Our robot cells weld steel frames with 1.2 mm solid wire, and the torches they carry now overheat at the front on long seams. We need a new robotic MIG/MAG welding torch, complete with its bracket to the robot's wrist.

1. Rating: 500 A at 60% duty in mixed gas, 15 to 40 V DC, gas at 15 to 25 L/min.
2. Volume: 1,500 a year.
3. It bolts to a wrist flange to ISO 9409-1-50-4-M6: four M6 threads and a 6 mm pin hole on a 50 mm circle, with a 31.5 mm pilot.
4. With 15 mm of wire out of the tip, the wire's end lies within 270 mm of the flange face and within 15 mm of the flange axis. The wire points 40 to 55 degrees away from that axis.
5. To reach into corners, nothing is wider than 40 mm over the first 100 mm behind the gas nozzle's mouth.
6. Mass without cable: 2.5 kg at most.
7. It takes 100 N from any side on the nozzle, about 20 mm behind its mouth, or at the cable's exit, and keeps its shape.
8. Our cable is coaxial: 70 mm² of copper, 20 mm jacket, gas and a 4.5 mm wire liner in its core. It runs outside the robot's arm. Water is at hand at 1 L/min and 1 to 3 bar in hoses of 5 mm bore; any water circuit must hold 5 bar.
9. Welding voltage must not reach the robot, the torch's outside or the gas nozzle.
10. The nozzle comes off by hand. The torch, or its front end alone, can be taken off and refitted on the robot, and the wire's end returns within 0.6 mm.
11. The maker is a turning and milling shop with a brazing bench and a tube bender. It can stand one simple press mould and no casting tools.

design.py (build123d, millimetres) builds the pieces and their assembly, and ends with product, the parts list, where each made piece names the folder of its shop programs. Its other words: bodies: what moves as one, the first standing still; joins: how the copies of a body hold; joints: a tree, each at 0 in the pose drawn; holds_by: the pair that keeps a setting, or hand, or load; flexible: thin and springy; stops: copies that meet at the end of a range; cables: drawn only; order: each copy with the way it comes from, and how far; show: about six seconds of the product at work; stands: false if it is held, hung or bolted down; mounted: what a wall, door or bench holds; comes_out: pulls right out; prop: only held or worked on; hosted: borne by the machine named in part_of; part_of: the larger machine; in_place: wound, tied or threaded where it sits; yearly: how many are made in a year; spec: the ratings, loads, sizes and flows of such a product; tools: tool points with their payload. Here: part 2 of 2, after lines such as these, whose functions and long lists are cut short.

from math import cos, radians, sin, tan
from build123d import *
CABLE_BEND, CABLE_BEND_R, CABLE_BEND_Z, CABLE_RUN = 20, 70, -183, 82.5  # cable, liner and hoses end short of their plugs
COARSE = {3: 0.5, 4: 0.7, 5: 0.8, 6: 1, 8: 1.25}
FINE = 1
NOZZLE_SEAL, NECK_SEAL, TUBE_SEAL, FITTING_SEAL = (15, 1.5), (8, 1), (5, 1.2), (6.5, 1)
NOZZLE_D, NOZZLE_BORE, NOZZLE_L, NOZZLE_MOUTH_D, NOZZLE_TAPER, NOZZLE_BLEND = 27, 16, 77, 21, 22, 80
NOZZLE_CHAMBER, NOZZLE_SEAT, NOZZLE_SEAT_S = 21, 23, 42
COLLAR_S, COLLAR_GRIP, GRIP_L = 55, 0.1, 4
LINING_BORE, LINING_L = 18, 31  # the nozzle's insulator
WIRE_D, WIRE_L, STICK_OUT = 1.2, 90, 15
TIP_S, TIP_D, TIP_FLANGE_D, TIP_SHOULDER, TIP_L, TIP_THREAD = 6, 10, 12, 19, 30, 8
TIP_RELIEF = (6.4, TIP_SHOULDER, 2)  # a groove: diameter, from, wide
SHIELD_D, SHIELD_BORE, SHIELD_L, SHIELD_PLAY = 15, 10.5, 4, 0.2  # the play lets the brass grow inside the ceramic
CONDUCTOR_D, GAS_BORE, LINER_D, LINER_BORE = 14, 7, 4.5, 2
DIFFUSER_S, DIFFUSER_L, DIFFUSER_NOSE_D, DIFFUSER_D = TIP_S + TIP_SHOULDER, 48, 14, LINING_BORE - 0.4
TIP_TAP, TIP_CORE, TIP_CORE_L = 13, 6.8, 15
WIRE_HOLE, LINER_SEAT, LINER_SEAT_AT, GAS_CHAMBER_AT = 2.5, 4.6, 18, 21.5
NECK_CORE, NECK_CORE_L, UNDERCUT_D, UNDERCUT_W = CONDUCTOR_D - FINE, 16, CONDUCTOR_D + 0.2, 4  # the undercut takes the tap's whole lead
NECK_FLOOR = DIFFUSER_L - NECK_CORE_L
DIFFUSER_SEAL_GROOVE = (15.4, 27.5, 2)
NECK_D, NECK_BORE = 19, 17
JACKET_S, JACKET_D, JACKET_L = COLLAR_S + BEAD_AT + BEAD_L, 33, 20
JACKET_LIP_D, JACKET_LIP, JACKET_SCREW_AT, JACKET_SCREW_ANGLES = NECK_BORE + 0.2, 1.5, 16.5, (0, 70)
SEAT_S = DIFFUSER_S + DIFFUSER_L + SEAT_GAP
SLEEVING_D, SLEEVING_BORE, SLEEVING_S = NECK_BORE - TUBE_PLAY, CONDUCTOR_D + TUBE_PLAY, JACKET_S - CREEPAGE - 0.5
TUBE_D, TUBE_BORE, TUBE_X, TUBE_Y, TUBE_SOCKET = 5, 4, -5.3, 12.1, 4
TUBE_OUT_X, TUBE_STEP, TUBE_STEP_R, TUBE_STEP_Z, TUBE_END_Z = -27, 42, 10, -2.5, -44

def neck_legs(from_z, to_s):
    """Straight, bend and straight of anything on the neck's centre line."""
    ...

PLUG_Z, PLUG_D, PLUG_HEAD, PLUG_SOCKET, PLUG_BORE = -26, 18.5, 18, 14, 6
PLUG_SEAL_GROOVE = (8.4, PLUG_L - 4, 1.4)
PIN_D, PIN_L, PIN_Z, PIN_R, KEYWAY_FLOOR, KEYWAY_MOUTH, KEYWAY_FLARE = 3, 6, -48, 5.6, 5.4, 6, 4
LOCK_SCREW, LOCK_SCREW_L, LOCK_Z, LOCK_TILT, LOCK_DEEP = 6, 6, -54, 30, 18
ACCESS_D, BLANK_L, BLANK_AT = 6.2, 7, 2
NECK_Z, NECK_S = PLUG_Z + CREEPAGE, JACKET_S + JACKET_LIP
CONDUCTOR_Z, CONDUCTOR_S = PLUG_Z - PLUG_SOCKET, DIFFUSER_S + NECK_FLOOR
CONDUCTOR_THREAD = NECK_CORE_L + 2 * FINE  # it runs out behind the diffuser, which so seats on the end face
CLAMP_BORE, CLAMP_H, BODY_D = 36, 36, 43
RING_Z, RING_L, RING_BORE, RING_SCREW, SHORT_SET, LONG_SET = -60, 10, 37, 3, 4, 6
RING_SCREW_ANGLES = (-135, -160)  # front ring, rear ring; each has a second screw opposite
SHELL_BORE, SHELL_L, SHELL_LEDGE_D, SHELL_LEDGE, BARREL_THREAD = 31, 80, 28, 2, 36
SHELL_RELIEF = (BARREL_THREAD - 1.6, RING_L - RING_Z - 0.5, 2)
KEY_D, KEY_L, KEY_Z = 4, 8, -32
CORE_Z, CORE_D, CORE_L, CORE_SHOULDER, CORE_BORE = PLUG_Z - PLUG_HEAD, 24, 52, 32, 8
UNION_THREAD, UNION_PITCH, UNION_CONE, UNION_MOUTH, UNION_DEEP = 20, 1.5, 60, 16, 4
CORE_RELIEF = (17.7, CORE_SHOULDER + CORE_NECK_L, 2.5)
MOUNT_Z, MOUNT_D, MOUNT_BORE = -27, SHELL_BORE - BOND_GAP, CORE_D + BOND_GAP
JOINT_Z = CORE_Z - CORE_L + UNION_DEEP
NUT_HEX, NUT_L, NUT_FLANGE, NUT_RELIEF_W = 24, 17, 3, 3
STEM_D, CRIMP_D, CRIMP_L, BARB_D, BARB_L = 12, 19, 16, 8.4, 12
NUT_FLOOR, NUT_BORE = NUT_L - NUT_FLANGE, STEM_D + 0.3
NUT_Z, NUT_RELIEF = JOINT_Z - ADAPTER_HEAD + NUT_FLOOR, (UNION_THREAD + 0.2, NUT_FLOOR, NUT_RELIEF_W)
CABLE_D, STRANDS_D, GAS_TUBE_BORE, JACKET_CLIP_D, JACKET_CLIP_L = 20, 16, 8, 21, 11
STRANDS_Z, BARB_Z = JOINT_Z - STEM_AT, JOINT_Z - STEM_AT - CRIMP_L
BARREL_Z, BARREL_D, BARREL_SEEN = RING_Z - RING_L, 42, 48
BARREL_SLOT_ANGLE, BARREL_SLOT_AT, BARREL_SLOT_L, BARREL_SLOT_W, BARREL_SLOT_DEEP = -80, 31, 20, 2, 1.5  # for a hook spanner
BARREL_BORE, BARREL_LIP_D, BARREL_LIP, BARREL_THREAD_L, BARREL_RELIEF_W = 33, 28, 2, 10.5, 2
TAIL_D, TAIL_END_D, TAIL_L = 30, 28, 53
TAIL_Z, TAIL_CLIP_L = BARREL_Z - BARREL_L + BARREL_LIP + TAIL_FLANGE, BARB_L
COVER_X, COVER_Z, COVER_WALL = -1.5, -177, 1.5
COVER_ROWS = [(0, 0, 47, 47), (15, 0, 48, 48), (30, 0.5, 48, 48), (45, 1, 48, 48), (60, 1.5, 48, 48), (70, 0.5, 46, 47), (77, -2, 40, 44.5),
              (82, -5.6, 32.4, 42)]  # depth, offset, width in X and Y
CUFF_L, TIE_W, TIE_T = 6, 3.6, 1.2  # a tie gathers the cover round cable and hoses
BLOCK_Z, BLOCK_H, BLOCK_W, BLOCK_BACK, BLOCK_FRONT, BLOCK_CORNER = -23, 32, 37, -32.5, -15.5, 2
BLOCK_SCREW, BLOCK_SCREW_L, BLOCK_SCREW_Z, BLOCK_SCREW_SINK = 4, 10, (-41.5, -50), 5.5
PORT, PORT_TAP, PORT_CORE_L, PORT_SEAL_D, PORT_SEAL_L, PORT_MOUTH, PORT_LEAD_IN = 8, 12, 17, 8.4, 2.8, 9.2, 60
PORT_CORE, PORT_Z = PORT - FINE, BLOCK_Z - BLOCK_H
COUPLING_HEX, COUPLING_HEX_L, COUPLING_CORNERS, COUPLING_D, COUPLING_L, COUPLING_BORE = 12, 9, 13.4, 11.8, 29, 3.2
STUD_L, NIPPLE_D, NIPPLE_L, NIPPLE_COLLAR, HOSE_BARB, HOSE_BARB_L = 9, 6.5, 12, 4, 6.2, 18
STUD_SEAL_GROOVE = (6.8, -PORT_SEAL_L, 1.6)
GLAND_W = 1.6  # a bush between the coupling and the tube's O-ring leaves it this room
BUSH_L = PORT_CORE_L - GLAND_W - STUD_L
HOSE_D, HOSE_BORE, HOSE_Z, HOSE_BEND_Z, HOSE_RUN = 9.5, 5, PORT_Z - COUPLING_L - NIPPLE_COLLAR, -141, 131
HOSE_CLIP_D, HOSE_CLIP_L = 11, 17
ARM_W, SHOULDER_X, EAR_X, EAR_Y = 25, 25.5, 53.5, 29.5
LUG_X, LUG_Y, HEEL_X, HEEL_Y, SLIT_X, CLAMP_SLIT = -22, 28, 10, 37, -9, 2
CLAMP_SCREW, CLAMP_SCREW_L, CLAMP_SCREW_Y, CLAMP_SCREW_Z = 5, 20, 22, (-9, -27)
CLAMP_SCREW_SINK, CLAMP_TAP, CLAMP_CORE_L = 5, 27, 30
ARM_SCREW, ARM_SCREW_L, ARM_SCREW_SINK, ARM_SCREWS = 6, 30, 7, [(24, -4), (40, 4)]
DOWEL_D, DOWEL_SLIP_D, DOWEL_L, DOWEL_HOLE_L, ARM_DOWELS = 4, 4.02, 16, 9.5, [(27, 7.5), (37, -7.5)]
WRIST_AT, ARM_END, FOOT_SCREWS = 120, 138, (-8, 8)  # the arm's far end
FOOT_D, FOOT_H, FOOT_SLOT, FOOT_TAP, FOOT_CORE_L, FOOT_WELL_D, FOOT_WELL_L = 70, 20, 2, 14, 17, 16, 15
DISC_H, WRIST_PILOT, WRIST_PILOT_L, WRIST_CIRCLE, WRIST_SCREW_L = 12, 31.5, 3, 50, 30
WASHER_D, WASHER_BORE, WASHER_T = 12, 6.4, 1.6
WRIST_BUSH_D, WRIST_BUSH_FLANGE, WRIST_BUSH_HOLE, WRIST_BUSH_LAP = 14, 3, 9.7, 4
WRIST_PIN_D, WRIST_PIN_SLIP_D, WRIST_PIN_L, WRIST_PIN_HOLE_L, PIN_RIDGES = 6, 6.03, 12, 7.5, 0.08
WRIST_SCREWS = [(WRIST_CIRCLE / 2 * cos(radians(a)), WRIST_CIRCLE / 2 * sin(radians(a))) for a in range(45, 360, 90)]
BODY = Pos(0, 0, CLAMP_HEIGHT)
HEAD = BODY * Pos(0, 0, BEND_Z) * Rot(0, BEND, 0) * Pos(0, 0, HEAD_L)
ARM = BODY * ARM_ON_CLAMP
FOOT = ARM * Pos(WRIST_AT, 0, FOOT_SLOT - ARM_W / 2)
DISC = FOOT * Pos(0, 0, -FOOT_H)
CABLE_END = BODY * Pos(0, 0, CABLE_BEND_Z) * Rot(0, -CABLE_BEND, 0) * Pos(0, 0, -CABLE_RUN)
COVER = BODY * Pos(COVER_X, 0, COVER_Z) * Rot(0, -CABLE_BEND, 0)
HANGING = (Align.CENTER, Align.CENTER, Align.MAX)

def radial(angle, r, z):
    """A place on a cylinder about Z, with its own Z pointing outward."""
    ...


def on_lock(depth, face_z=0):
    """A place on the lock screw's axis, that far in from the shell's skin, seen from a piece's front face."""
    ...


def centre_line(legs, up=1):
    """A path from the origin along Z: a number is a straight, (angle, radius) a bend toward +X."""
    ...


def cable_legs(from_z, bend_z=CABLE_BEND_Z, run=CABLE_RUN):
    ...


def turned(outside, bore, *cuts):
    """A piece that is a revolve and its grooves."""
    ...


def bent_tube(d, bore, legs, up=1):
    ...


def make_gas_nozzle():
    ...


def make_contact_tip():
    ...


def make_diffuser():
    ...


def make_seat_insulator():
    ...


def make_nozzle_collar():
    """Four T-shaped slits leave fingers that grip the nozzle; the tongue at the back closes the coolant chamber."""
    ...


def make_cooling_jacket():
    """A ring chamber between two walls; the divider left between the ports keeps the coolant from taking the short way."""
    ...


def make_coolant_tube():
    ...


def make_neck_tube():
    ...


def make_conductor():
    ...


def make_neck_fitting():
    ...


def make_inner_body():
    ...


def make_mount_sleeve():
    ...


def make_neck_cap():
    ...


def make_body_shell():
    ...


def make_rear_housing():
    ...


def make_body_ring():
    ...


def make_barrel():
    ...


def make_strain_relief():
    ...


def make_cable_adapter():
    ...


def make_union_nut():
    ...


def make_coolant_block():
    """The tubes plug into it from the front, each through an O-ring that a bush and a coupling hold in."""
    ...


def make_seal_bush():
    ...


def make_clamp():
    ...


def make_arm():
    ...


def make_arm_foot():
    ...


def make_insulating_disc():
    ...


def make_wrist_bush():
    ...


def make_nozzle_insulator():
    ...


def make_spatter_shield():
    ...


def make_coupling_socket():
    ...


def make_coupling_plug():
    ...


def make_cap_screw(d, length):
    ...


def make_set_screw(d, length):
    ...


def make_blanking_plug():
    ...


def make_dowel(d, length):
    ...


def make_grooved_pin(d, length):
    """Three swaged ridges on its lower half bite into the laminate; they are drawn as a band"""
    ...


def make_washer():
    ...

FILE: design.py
def make_o_ring(bore, cord):
    with BuildPart() as ring:
        Torus((bore + cord) / 2, cord / 2)
    return ring.part


def make_ferrule(d, bore, length):
    return turned([(d, 0, 0.3), (d, length, 0.3)], [(bore, 0), (bore, length)])


def make_insulating_tube():
    return bent_tube(SLEEVING_D, SLEEVING_BORE, neck_legs(PLUG_Z, SLEEVING_S))


def make_liner():
    """From the cable to its seat in the diffuser."""
    down = cable_legs(0)
    return bent_tube(LINER_D, LINER_BORE, [*down[::-1], *neck_legs(0, DIFFUSER_S + LINER_SEAT_AT)])


def make_welding_wire():
    """The straight end that the feeder pushes through the tip."""
    with BuildPart() as wire:
        Cylinder(WIRE_D / 2, WIRE_L, align=HANGING)
    return wire.part


def cover_section(row, wall):
    depth, offset, wide_x, wide_y = row
    with BuildSketch(Plane.XY.offset(-depth)) as oval:
        with Locations((offset, 0)):
            Ellipse(wide_y / 2 - wall, wide_x / 2 - wall, rotation=90)
    return oval.sketch


def make_cable_cover():
    with BuildPart() as cover:
        for wall, mode in ((0, Mode.ADD), (COVER_WALL, Mode.SUBTRACT)):
            loft([cover_section(row, wall) for row in COVER_ROWS], mode=mode)
            extrude(cover_section(COVER_ROWS[-1], wall), -CUFF_L, mode=mode)
    return cover.part


def make_cable_tie():
    with BuildPart() as tie:
        extrude(cover_section(COVER_ROWS[-1], -TIE_T), -TIE_W)
        with Locations((COVER_ROWS[-1][1], COVER_ROWS[-1][3] / 2, -COVER_ROWS[-1][0] - TIE_W / 2)):
            Box(6, 5, TIE_W + 1, align=(Align.CENTER, Align.MIN, Align.CENTER))
        extrude(cover_section(COVER_ROWS[-1], 0), -TIE_W, mode=Mode.SUBTRACT)
    return tie.part


def on_body(z, x=0, y=0):
    return BODY * Pos(x, y, z)


def on_head(s):
    return HEAD * Pos(0, 0, -s)


def in_groove(groove):
    return Pos(0, 0, -groove[1] - groove[2] / 2)


if __name__ == "__main__":
    SIDES = (-TUBE_Y, TUBE_Y)
    RINGS = list(zip((RING_Z, BARREL_Z - BARREL_SEEN), RING_SCREW_ANGLES))
    BUSH_TOP = WRIST_BUSH_FLANGE - FOOT_WELL_L
    coolant_tube, seal_bush, body_ring, wrist_bush = make_coolant_tube(), make_seal_bush(), make_body_ring(), make_wrist_bush()
    coupling_socket, coupling_plug = make_coupling_socket(), make_coupling_plug()
    hose = bent_tube(HOSE_D, HOSE_BORE, cable_legs(HOSE_Z, HOSE_BEND_Z, HOSE_RUN), -1)
    hose_clip = make_ferrule(HOSE_CLIP_D, HOSE_D - 0.4, HOSE_CLIP_L)
    arm_screw, wrist_screw = make_cap_screw(ARM_SCREW, ARM_SCREW_L), make_cap_screw(ARM_SCREW, WRIST_SCREW_L)
    clamp_screw, block_screw = make_cap_screw(CLAMP_SCREW, CLAMP_SCREW_L), make_cap_screw(BLOCK_SCREW, BLOCK_SCREW_L)
    short_set_screw, long_set_screw = make_set_screw(RING_SCREW, SHORT_SET), make_set_screw(RING_SCREW, LONG_SET)
    wrist_pin, dowel, washer = make_grooved_pin(WRIST_PIN_D, WRIST_PIN_L), make_dowel(DOWEL_D, DOWEL_L), make_washer()
    tube_seal, fitting_seal = make_o_ring(*TUBE_SEAL), make_o_ring(*FITTING_SEAL)
    assembly = Compound(children=[
        DISC * make_insulating_disc(),  # Insulating disc-1
        DISC * Pos(WRIST_CIRCLE / 2, 0, WRIST_PIN_L / 2 - DISC_H) * Rot(180, 0, 0) * wrist_pin,  # Wrist pin-1
        DISC * Pos(-WRIST_CIRCLE / 2, 0, -WRIST_PIN_L / 2) * wrist_pin,  # Wrist pin-2
        FOOT * make_arm_foot(),  # Arm foot-1
        *[FOOT * Pos(x, y, BUSH_TOP) * wrist_bush for x, y in WRIST_SCREWS],  # Wrist bush
        *[FOOT * Pos(x, y, BUSH_TOP) * washer for x, y in WRIST_SCREWS],  # Wrist washer
        *[FOOT * Pos(x, y, BUSH_TOP + WASHER_T) * wrist_screw for x, y in WRIST_SCREWS],  # Wrist screw
        ARM * make_arm(),  # Arm-1
        *[ARM * Pos(x, ARM_SCREW_SINK - ARM_W / 2, z) * Rot(90, 0, 0) * arm_screw for x, z in ARM_SCREWS],  # Arm screw
        *[ARM * Pos(WRIST_AT + x, 0, ARM_W / 2 - ARM_SCREW_SINK) * arm_screw for x in FOOT_SCREWS],  # Arm screw
        *[ARM * Pos(x, (ARM_W + DOWEL_L) / 2, z) * Rot(90, 0, 0) * dowel for x, z in ARM_DOWELS],  # Dowel
        FOOT * Pos(0, 0, -FOOT_SLOT - DOWEL_L / 2) * dowel,  # Dowel-3
        BODY * make_clamp(),  # Clamp-1
        *[on_body(z, LUG_X + CLAMP_SCREW_SINK, CLAMP_SCREW_Y) * Rot(0, -90, 0) * clamp_screw for z in CLAMP_SCREW_Z],  # Clamp screw
        BODY * make_body_shell(),  # Body shell-1
        BODY * make_neck_cap(),  # Neck cap-1
        on_body(CORE_Z) * make_inner_body(),  # Inner body-1
        BODY * radial(180, PIN_R, PIN_Z) * make_dowel(PIN_D, PIN_L),  # Locating pin-1
        BODY * on_lock(LOCK_DEEP - LOCK_SCREW_L) * make_set_screw(LOCK_SCREW, LOCK_SCREW_L),  # Neck lock screw-1
        BODY * on_lock(BLANK_AT) * make_blanking_plug(),  # Blanking plug-1
        on_body(MOUNT_Z) * make_mount_sleeve(),  # Mount sleeve-1
        BODY * radial(0, CORE_D / 2, KEY_Z) * make_dowel(KEY_D, KEY_L),  # Key pin-1
        on_body(-SHELL_L) * make_rear_housing(),  # Rear housing-1
        *[on_body(z) * Rot(0, 0, angle) * body_ring for z, angle in RINGS],  # Body ring
        on_body(BARREL_Z) * Rot(0, 0, BARREL_SLOT_ANGLE) * make_barrel(),  # Barrel-1
        *[BODY * radial(angle + turn, BODY_D / 2, z - RING_L / 2) * short_set_screw for z, angle in RINGS for turn in (0, 180)],  # Short set screw
        on_body(TAIL_Z) * make_strain_relief(),  # Strain relief-1
        on_body(JOINT_Z) * make_cable_adapter(),  # Cable adapter-1
        on_body(NUT_Z) * make_union_nut(),  # Union nut-1
        on_body(STRANDS_Z) * make_ferrule(CRIMP_D, STRANDS_D, CRIMP_L),  # Cable ferrule-1
        on_body(STRANDS_Z) * bent_tube(STRANDS_D, STEM_D, cable_legs(STRANDS_Z), -1),  # Cable strands-1
        on_body(BARB_Z) * bent_tube(STEM_D, GAS_TUBE_BORE, cable_legs(BARB_Z), -1),  # Cable core-1
        on_body(BARB_Z) * bent_tube(CABLE_D, STRANDS_D, cable_legs(BARB_Z), -1),  # Cable jacket-1
        on_body(BARB_Z - 0.5) * make_ferrule(JACKET_CLIP_D, CABLE_D - 0.8, JACKET_CLIP_L),  # Jacket clip-1
        COVER * make_cable_cover(),  # Cable cover-1
        COVER * Pos(0, 0, (TIE_W - CUFF_L) / 2) * make_cable_tie(),  # Cable tie-1
        on_body(BLOCK_Z) * make_coolant_block(),  # Coolant block-1
        *[BODY * radial(180, -BLOCK_BACK - BLOCK_SCREW_SINK, z) * block_screw for z in BLOCK_SCREW_Z],  # Block screw
        *[on_body(PORT_Z + PORT_CORE_L - GLAND_W / 2, TUBE_OUT_X, y) * tube_seal for y in SIDES],  # Tube seal
        *[on_body(PORT_Z + STUD_L + BUSH_L, TUBE_OUT_X, y) * seal_bush for y in SIDES],  # Seal bush
        *[on_body(PORT_Z, TUBE_OUT_X, y) * coupling_socket for y in SIDES],  # Coupling socket
        *[on_body(PORT_Z - COUPLING_L, TUBE_OUT_X, y) * coupling_plug for y in SIDES],  # Coupling plug
        *[on_body(PORT_Z, TUBE_OUT_X, y) * in_groove(STUD_SEAL_GROOVE) * fitting_seal for y in SIDES],  # Fitting seal
        *[on_body(HOSE_Z, TUBE_OUT_X, y) * hose for y in SIDES],  # Hose
        *[on_body(HOSE_Z - 0.5, TUBE_OUT_X, y) * hose_clip for y in SIDES],  # Hose clip
        on_body(PLUG_Z) * make_neck_fitting(),  # Neck fitting-1
        on_body(PLUG_Z) * in_groove(PLUG_SEAL_GROOVE) * make_o_ring(*NECK_SEAL),  # Neck seal-1
        on_body(CONDUCTOR_Z) * make_conductor(),  # Conductor-1
        on_body(PLUG_Z) * make_insulating_tube(),  # Insulating tube-1
        on_body(NECK_Z) * make_neck_tube(),  # Neck tube-1
        *[on_body(TUBE_END_Z, TUBE_OUT_X, y) * coolant_tube for y in SIDES],  # Coolant tube
        on_head(JACKET_S) * make_cooling_jacket(),  # Cooling jacket-1
        *[on_head(JACKET_S) * radial(angle, NECK_D / 2 + LONG_SET, -JACKET_SCREW_AT) * long_set_screw for angle in JACKET_SCREW_ANGLES],  # Long set screw
        on_head(COLLAR_S) * make_nozzle_collar(),  # Nozzle collar-1
        on_head(SEAT_S) * make_seat_insulator(),  # Seat insulator-1
        on_head(DIFFUSER_S) * make_diffuser(),  # Diffuser-1
        on_head(DIFFUSER_S) * in_groove(DIFFUSER_SEAL_GROOVE) * make_o_ring(*NOZZLE_SEAL),  # Nozzle seal-1
        on_head(DIFFUSER_S + SHIELD_PLAY) * make_spatter_shield(),  # Spatter shield-1
        on_head(TIP_S) * make_contact_tip(),  # Contact tip-1
        HEAD * make_gas_nozzle(),  # Gas nozzle-1
        on_head(NOZZLE_SEAT_S) * make_nozzle_insulator(),  # Nozzle insulator-1
        CABLE_END * make_liner(),  # Liner-1
        on_head(TIP_S) * make_welding_wire(),  # Welding wire-1
    ])


# ---------------------------------------------------------------- product
def made(name, material, finish, *threads, **flags):
    entry = {"folder": name.lower().replace(" ", "_"), "material": material, "finish": finish, **flags}
    return name, {**entry, "threads": list(threads)} if threads else entry


def thread(male, d, pitch, start, end, x=0, y=0):
    return {"male": male, "d": d, "pitch": pitch, "from": [x, y, -start], "to": [x, y, -end]}


def spot(place):
    return list(place.position)


def toward(place):
    return list(Plane(place).z_dir)


def copies(name, *numbers):
    return [f"{name}-{n}" for n in numbers]


def put(names, way, travel):
    return {"put": [names] if isinstance(names, str) else names, "from": list(way), "travel": travel}


def put_radially(name, angle, travel=15):
    return put(name, toward(radial(angle, 0, 0)), travel)


ALUMINIUM, BRASS, STAINLESS, LAMINATE = "aluminium 6061-T6", "brass C360", "stainless steel 304", "phenolic laminate"
POLISHED = "#dcdfe3 polished stainless steel"
UP, DOWN, FRONT, REAR, LEFT = (0, 0, 1), (0, 0, -1), (0, -1, 0), (0, 1, 0), (-1, 0, 0)
FORWARD, BACKWARD, OFF_WRIST = toward(HEAD), toward(HEAD * Rot(180, 0, 0)), toward(ARM)
CABLE = {"bought": "coaxial MIG power cable 70 mm2, 500 A at 60 %, with gas core"}
CONDUCTOR_END = centre_line(neck_legs(CONDUCTOR_Z, CONDUCTOR_S))
TOOL_POINT = on_head(TIP_S - STICK_OUT)
WIRE_WAY = CABLE_END * centre_line([*cable_legs(0)[::-1], *neck_legs(0, TIP_S + WIRE_L)])
HOSE_ENDS = [on_body(HOSE_BEND_Z, TUBE_OUT_X, y) * Rot(0, -CABLE_BEND, 0) * Pos(0, 0, 3 - HOSE_RUN) for y in (-TUBE_Y, TUBE_Y)]
COUPLING = {"bought": "quick coupling DN 3, both halves self-sealing, M8 x 1 to hose 5, 10 bar", "material": BRASS, "finish": "chrome"}
LOCK_WAY = toward(on_lock(0))

product = {
    "name": "Robotic MIG/MAG torch with hybrid cooling",
    "yearly": 1500,
    "part_of": "arc welding robot",
    "stands": False,
    "mounted": ["Insulating disc-1"],
    "pieces": {
        **dict([
            made("Gas nozzle", "copper", "copper", set=True),
            made("Contact tip", "copper", "copper", thread(True, TIP_THREAD, COARSE[TIP_THREAD], TIP_SHOULDER + TIP_RELIEF[2], TIP_L)),
            made("Diffuser", BRASS, "brass", thread(False, TIP_THREAD, COARSE[TIP_THREAD], 0, TIP_TAP), thread(False, CONDUCTOR_D, FINE, DIFFUSER_L, NECK_FLOOR + UNDERCUT_W)),
            made("Seat insulator", "PTFE", "white plastic"),
            made("Nozzle collar", BRASS, "chrome"),
            made("Cooling jacket", BRASS, "chrome"),
            made("Coolant tube", STAINLESS, POLISHED),
            made("Neck tube", STAINLESS, POLISHED, set=True),
            made("Conductor", "copper", "copper", {"male": True, "d": CONDUCTOR_D, "pitch": FINE, "from": list(CONDUCTOR_END @ 1),
                                                   "to": list(CONDUCTOR_END @ 1 - (CONDUCTOR_END % 1) * CONDUCTOR_THREAD)}, set=True),
            made("Neck fitting", BRASS, "brass"),
            made("Inner body", BRASS, "brass", thread(True, UNION_THREAD, UNION_PITCH, CORE_L, CORE_RELIEF[1] + CORE_RELIEF[2])),
            made("Mount sleeve", LAMINATE, "black plastic"),
            made("Neck cap", LAMINATE, "#4a4c48 plastic"),
            made("Body shell", ALUMINIUM, "aluminium", thread(True, BARREL_THREAD, FINE, SHELL_L, SHELL_RELIEF[1] + SHELL_RELIEF[2])),
            made("Rear housing", LAMINATE, "black plastic"),
            made("Body ring", ALUMINIUM, "aluminium"),
            made("Barrel", ALUMINIUM, "#6f7372 anodised aluminium", thread(False, BARREL_THREAD, FINE, 0, BARREL_THREAD_L)),
            made("Strain relief", "rubber CR", "black rubber"),
            made("Cable adapter", BRASS, "brass"),
            made("Union nut", BRASS, "brass", thread(False, UNION_THREAD, UNION_PITCH, 0, NUT_FLOOR - NUT_RELIEF_W)),
            made("Coolant block", BRASS, "chrome", *[thread(False, PORT, FINE, BLOCK_H - PORT_SEAL_L, BLOCK_H - PORT_TAP, TUBE_OUT_X, y) for y in (-TUBE_Y, TUBE_Y)]),
            made("Seal bush", BRASS, "brass"),
            made("Clamp", ALUMINIUM, "aluminium"),
            made("Arm", ALUMINIUM, "#8b898d anodised aluminium"),
            made("Arm foot", ALUMINIUM, "#8b898d anodised aluminium"),
            made("Wrist bush", LAMINATE, "black plastic"),
            made("Insulating disc", LAMINATE, "black plastic"),
        ]),
        # The steel screws, all but the neck's lock screw, are set with medium threadlocker
        # Torques in N m: wrist 2.5, arm 10, clamp 5, neck lock 5, union nut 25, barrel 10, diffuser 10, tip 5, couplings 3, M3 set screws 0.5
        "Wrist screw": {"bought": f"ISO4762 M{ARM_SCREW}x{WRIST_SCREW_L}", "finish": "blackened steel", "hosted": True},
        "Wrist washer": {"bought": f"ISO7089 M{ARM_SCREW}"},
        "Arm screw": {"bought": f"ISO4762 M{ARM_SCREW}x{ARM_SCREW_L}", "finish": "blackened steel"},
        "Clamp screw": {"bought": f"ISO4762 M{CLAMP_SCREW}x{CLAMP_SCREW_L}", "finish": "blackened steel"},
        "Block screw": {"bought": f"ISO4762 M{BLOCK_SCREW}x{BLOCK_SCREW_L}", "finish": "stainless steel"},
        "Neck lock screw": {"bought": f"ISO4026 M{LOCK_SCREW}x{LOCK_SCREW_L}", "finish": "blackened steel"},
        "Long set screw": {"bought": f"ISO4026 M{RING_SCREW}x{LONG_SET}", "finish": "stainless steel"},
        "Short set screw": {"bought": f"ISO4026 M{RING_SCREW}x{SHORT_SET}", "finish": "blackened steel"},
        "Wrist pin": {"bought": f"grooved pin ISO 8745 {WRIST_PIN_D} x {WRIST_PIN_L}", "material": "free-cutting steel 11SMnPb30", "finish": "steel"},
        "Dowel": {"bought": f"ISO2338 {DOWEL_D}x{DOWEL_L}"},
        "Key pin": {"bought": f"ISO2338 {KEY_D}x{KEY_L}"},
        "Locating pin": {"bought": f"ISO2338 {PIN_D}x{PIN_L}", "material": STAINLESS, "finish": "stainless steel"},  # the tubes drip as a neck is drawn
        "Nozzle seal": {"bought": "ORING {}x{}".format(*NOZZLE_SEAL), "material": "silicone", "finish": "#c0503a rubber"},
        "Neck seal": {"bought": "ORING {}x{}".format(*NECK_SEAL), "material": "rubber FKM"},
        "Tube seal": {"bought": "ORING {}x{}".format(*TUBE_SEAL), "material": "rubber EPDM"},
        "Fitting seal": {"bought": "ORING {}x{}".format(*FITTING_SEAL), "material": "rubber EPDM"},
        # The two insulators that face the arc are wearing parts of the welding trade, from a ceramics works and a laminator
        "Spatter shield": {"bought": f"ceramic spatter guard {SHIELD_D} x {SHIELD_BORE} x {SHIELD_L}, steatite, 1000 C", "material": "ceramic", "finish": "#ece8dc plastic", "grams": 1},
        "Nozzle insulator": {"bought": f"nozzle insulator {NOZZLE_SEAT} x {LINING_BORE} x {LINING_L}, glass-silicone laminate G-7, 250 C", "material": "glass-silicone laminate",
                             "finish": "#d8d2b0 plastic", "grams": 8.5},
        "Insulating tube": {"bought": f"PTFE sleeving {SLEEVING_D:g} x {SLEEVING_BORE:g}", "material": "PTFE", "finish": "white plastic", "flexible": True},
        "Cable ferrule": {"bought": f"copper crimp ferrule {CRIMP_D} x {STRANDS_D} x {CRIMP_L}", "material": "copper", "finish": "copper"},
        "Jacket clip": {"bought": f"crimp hose clip {JACKET_CLIP_D} x {JACKET_CLIP_L}", "material": STAINLESS, "finish": "stainless steel"},
        "Cable strands": {**CABLE, "material": "copper", "finish": "copper"},
        "Cable core": {**CABLE, "material": "TPE", "finish": "white plastic"},
        "Cable jacket": {**CABLE, "material": "rubber CR", "finish": "black rubber"},
        "Cable cover": {"bought": "leather cable cover 48 with hook-and-loop seam", "material": "leather", "finish": "#1e1e20 paint"},
        "Blanking plug": {"bought": f"push-in blanking plug for a hole of {ACCESS_D}, {BLANK_L} long", "material": "rubber EPDM", "finish": "black rubber"},
        "Cable tie": {"bought": "cable tie 3.6 x 150", "material": "PA6", "finish": "black plastic", "flexible": True},
        "Coupling socket": {**COUPLING, "threads": [thread(True, PORT, FINE, -PORT_SEAL_L, -STUD_L)]},
        "Coupling plug": COUPLING,
        "Hose": {"bought": "coolant hose 5 x 9.5, 10 bar", "material": "rubber EPDM", "finish": "#6f87b4 rubber"},
        "Hose clip": {"bought": "crimp hose clip 11 x 17", "material": STAINLESS, "finish": "stainless steel"},
        "Liner": {"bought": "coiled steel wire liner 2.0 x 4.5 for 1.0 to 1.2 wire", "material": "spring steel", "finish": "steel", "flexible": True},
        "Welding wire": {"bought": "welding wire G3Si1 1.2, copper coated", "material": "mild steel S235", "finish": "copper", "prop": True},
    },
    "bodies": {
        "torch": ["Insulating disc-1", "Arm foot-1", "Arm-1", "Clamp-1", "Body shell-1"],
        "nozzle": ["Gas nozzle-1", "Nozzle insulator-1"],
        "wire": ["Welding wire-1"],
    },
    "joins": [
        *[[part, "Insulating disc-1", "press"] for part in copies("Wrist pin", 1, 2) + copies("Wrist bush", 1, 2, 3, 4)],
        ["Dowel-1", "Clamp-1", "press"], ["Dowel-2", "Clamp-1", "press"], ["Dowel-3", "Arm foot-1", "press"],
        ["Clamp-1", "Body shell-1", "clamp"],
        ["Locating pin-1", "Inner body-1", "press"], ["Key pin-1", "Body shell-1", "press"], ["Blanking plug-1", "Body shell-1", "press"],
        # Heat-cured epoxy for 150 C; it takes up the play, and shoulders, flats and the key pin back it
        ["Inner body-1", "Mount sleeve-1", "glue"], ["Mount sleeve-1", "Body shell-1", "glue"], ["Neck cap-1", "Body shell-1", "glue"],
        ["Nozzle insulator-1", "Gas nozzle-1", "crimp"], ["Seat insulator-1", "Nozzle collar-1", "press"],
        ["Conductor-1", "Neck fitting-1", "solder"],  # tin-silver, which leaves the copper hard
        # Silver brazed by induction, with the collar's fingers in a chill that keeps them springy
        ["Nozzle collar-1", "Cooling jacket-1", "solder"],
        ["Coolant tube-1", "Cooling jacket-1", "solder"], ["Coolant tube-2", "Cooling jacket-1", "solder"],
        ["Cable strands-1", "Cable adapter-1", "crimp"], ["Cable core-1", "Cable adapter-1", "crimp"], ["Cable ferrule-1", "Cable strands-1", "crimp"],
        ["Jacket clip-1", "Cable jacket-1", "crimp"],
        *[[f"Hose-{n}", f"Coupling plug-{n}", "crimp"] for n in (1, 2)], *[[f"Hose clip-{n}", f"Hose-{n}", "crimp"] for n in (1, 2)],
        ["Cable tie-1", "Cable cover-1", "tie"],
    ],
    # No axis has a drive of its own: the robot carries the torch, which is keyed in its clamp, and the feeder pushes the wire.
    "joints": [
        {"name": "nozzle", "type": "slide", "on": "torch", "moves": "nozzle", "at": spot(HEAD), "axis": FORWARD, "range": [0, NOZZLE_L],
         "comes_out": True, "holds_by": ["Nozzle collar-1", "Gas nozzle-1"]},
        {"name": "wire feed", "type": "slide", "on": "torch", "moves": "wire", "at": spot(on_head(TIP_S)), "axis": FORWARD, "range": [0, WIRE_L],
         "comes_out": True, "holds_by": "load"},
    ],
    "stops": [{"joint": "nozzle", "at": 0, "between": ["Gas nozzle-1", "Nozzle collar-1"]}],
    "tools": [{"on": "Contact tip-1", "at": spot(TOOL_POINT), "payload_kg": 0}],
    # Supply: 15 to 40 V DC, 500 A at 60 %, from the welding power source through Cable strands, Cable adapter, Inner body, Neck fitting,
    # Conductor, Diffuser and Contact tip into the wire; it returns through arc and work. Shell, neck tube, coolant and nozzle
    # are insulated from it and from the robot, and have no earth lead, which welding current would burn out.
    # The torch has no motor, brake, encoder or board: the cell's stop circuit and flow switch cut feeder and power source.
    "cables": [{"d": WIRE_D, "finish": "copper", "through": [
        *[["torch", list(WIRE_WAY @ (k / 16)), list(WIRE_WAY % (k / 16))] for k in range(15)],
        ["wire", spot(on_head(TIP_S + WIRE_L)), FORWARD]]}],
    "spec": {
        "grams": 2000,
        "mates": [["Insulating disc-1", f"PCD {WRIST_CIRCLE}"]],
        "loads": [{"on": "Gas nozzle-1", "newtons": 100, "way": list(FRONT), "at": spot(on_head(NOZZLE_TAPER))},
                  {"on": "Strain relief-1", "newtons": 100, "way": list(LEFT), "at": spot(on_body(TAIL_Z - TAIL_L))}],
        "flows": [
            {"of": "water", "bar": 5, "in": spot(HOSE_ENDS[0]), "out": spot(HOSE_ENDS[1]), "bore": 3},
            {"of": "argon", "bar": 0.5, "in": spot(CABLE_END * Pos(0, (LINER_D + GAS_TUBE_BORE) / 4, 3)), "out": spot(on_head(2) * Pos(0, NOZZLE_BORE / 4, 0))}],
    },
    "order": [
        {"group": "cooling unit", "steps": [
            {"put": ["Cooling jacket-1"]},
            put("Nozzle collar-1", FORWARD, 10),
            put(copies("Coolant tube", 1, 2), BACKWARD, 10),
            put("Seat insulator-1", FORWARD, 35)]},
        {"group": "neck", "steps": [
            {"put": ["Neck fitting-1"]},
            put("Conductor-1", UP, 20),
            # The three tubes are nested straight, then bent as one in a fixture that holds the fitting by shank and keyway
            {"put": ["Insulating tube-1"], "in_place": "threaded"},
            put("Neck tube-1", UP, 180),
            put("@cooling unit", FORWARD, 220),
            *[put(f"Long set screw-{n}", toward(HEAD * radial(angle, 0, 0)), 15) for n, angle in enumerate(JACKET_SCREW_ANGLES, 1)],
            put("Neck seal-1", DOWN, 10)]},
        {"group": "barrel", "steps": [
            {"put": ["Barrel-1"]},
            put("Body ring-2", DOWN, 15),
            *[put_radially(f"Short set screw-{n}", RING_SCREW_ANGLES[1] + turn) for n, turn in ((3, 0), (4, 180))],
            put("Strain relief-1", UP, 110),
            put("Rear housing-1", UP, 55)]},
        {"group": "union", "steps": [{"put": ["Cable adapter-1"]}, put("Union nut-1", DOWN, 50)]},
        {"group": "cable", "steps": [
            {"put": ["Cable strands-1", "Cable core-1", "Cable jacket-1"]},
            put("@barrel", UP, 75),  # it is pushed back along the cable until the crimps are made and the union is tight
            put("Jacket clip-1", UP, 65),
            put("Cable ferrule-1", UP, 55),
            put("@union", UP, 65)]},
        {"group": "core", "steps": [
            {"put": ["Inner body-1"]},
            put_radially("Locating pin-1", 180),
            put("Mount sleeve-1", DOWN, 75)]},

        {"group": "body", "steps": [
            {"put": ["Body shell-1"]},
            put("@core", UP, 100),
            put("Neck cap-1", UP, 50),
            put_radially("Key pin-1", 0),
            put("Body ring-1", DOWN, 25),
            *[put_radially(f"Short set screw-{n}", RING_SCREW_ANGLES[0] + turn) for n, turn in ((1, 0), (2, 180))],
            put("@cable", DOWN, 30)]},
        # Each coupling gets its O-ring over a thread sleeve before it is screwed in
        *[{"group": f"coupling {n}", "steps": [{"put": [f"Coupling socket-{n}", f"Coupling plug-{n}"]}, put(f"Fitting seal-{n}", UP, 10)]} for n in (1, 2)],
        {"group": "block", "steps": [
            {"put": ["Coolant block-1"]},
            put(copies("Tube seal", 1, 2), DOWN, 20),
            put(copies("Seal bush", 1, 2), DOWN, 20),
            *[put(f"@coupling {n}", DOWN, 15) for n in (1, 2)],
            put(copies("Hose clip", 1, 2), DOWN, 20),
            put(copies("Hose", 1, 2), DOWN, 25)]},
        {"put": ["Insulating disc-1"]},
        put("Wrist pin-1", toward(ARM * Rot(180, 0, 0)), 10),
        put("Wrist pin-2", OFF_WRIST, 10),
        put("Arm foot-1", OFF_WRIST, 10),
        put(copies("Wrist bush", 1, 2, 3, 4), OFF_WRIST, 25),
        put(copies("Wrist washer", 1, 2, 3, 4), OFF_WRIST, 20),
        put("Dowel-3", OFF_WRIST, 15),
        put("Arm-1", OFF_WRIST, 15),
        put(copies("Arm screw", 3, 4), OFF_WRIST, 40),
        put(copies("Wrist screw", 1, 2, 3, 4), OFF_WRIST, 70),
        {"group": "clamp", "steps": [{"put": ["Clamp-1"]}, put(copies("Dowel", 1, 2), FRONT, 35)]},
        put("@clamp", REAR, 30),
        put(copies("Arm screw", 1, 2), FRONT, 40),
        put("@body", DOWN, 45),
        put(copies("Clamp screw", 1, 2), LEFT, 30),
        put("@block", LEFT, 60),
        put(copies("Block screw", 1, 2), LEFT, 20),
        put("@neck", UP, 95),
        put("Neck lock screw-1", LOCK_WAY, 25),
        put("Blanking plug-1", LOCK_WAY, 20),
        {"put": ["Liner-1"], "in_place": "threaded"},  # trimmed to length before the diffuser goes over its end
        {"put": ["Cable cover-1"], "in_place": "wound"},
        {"put": ["Cable tie-1"], "in_place": "tied"},
        {"group": "diffuser", "steps": [{"put": ["Diffuser-1"]}, put("Nozzle seal-1", FORWARD, 35)]},
        put("@diffuser", FORWARD, 35),
        put("Spatter shield-1", FORWARD, 10),
        put("Contact tip-1", FORWARD, 15),
        {"group": "nozzle", "steps": [{"put": ["Gas nozzle-1"]}, put("Nozzle insulator-1", BACKWARD, 40)]},
        put("@nozzle", FORWARD, 80),
        put("Welding wire-1", FORWARD, 105),
    ],
    "show": [
        {"move": {"wire feed": STICK_OUT}, "seconds": 1},
        {"move": {"wire feed": 4 * STICK_OUT}, "seconds": 2, "steady": True},
        {"move": {"wire feed": 0}, "seconds": 1},
        {"move": {"nozzle": NOZZLE_L}, "seconds": 1.2},
        {"move": {"nozzle": 0}, "seconds": 1.2},
    ],
}
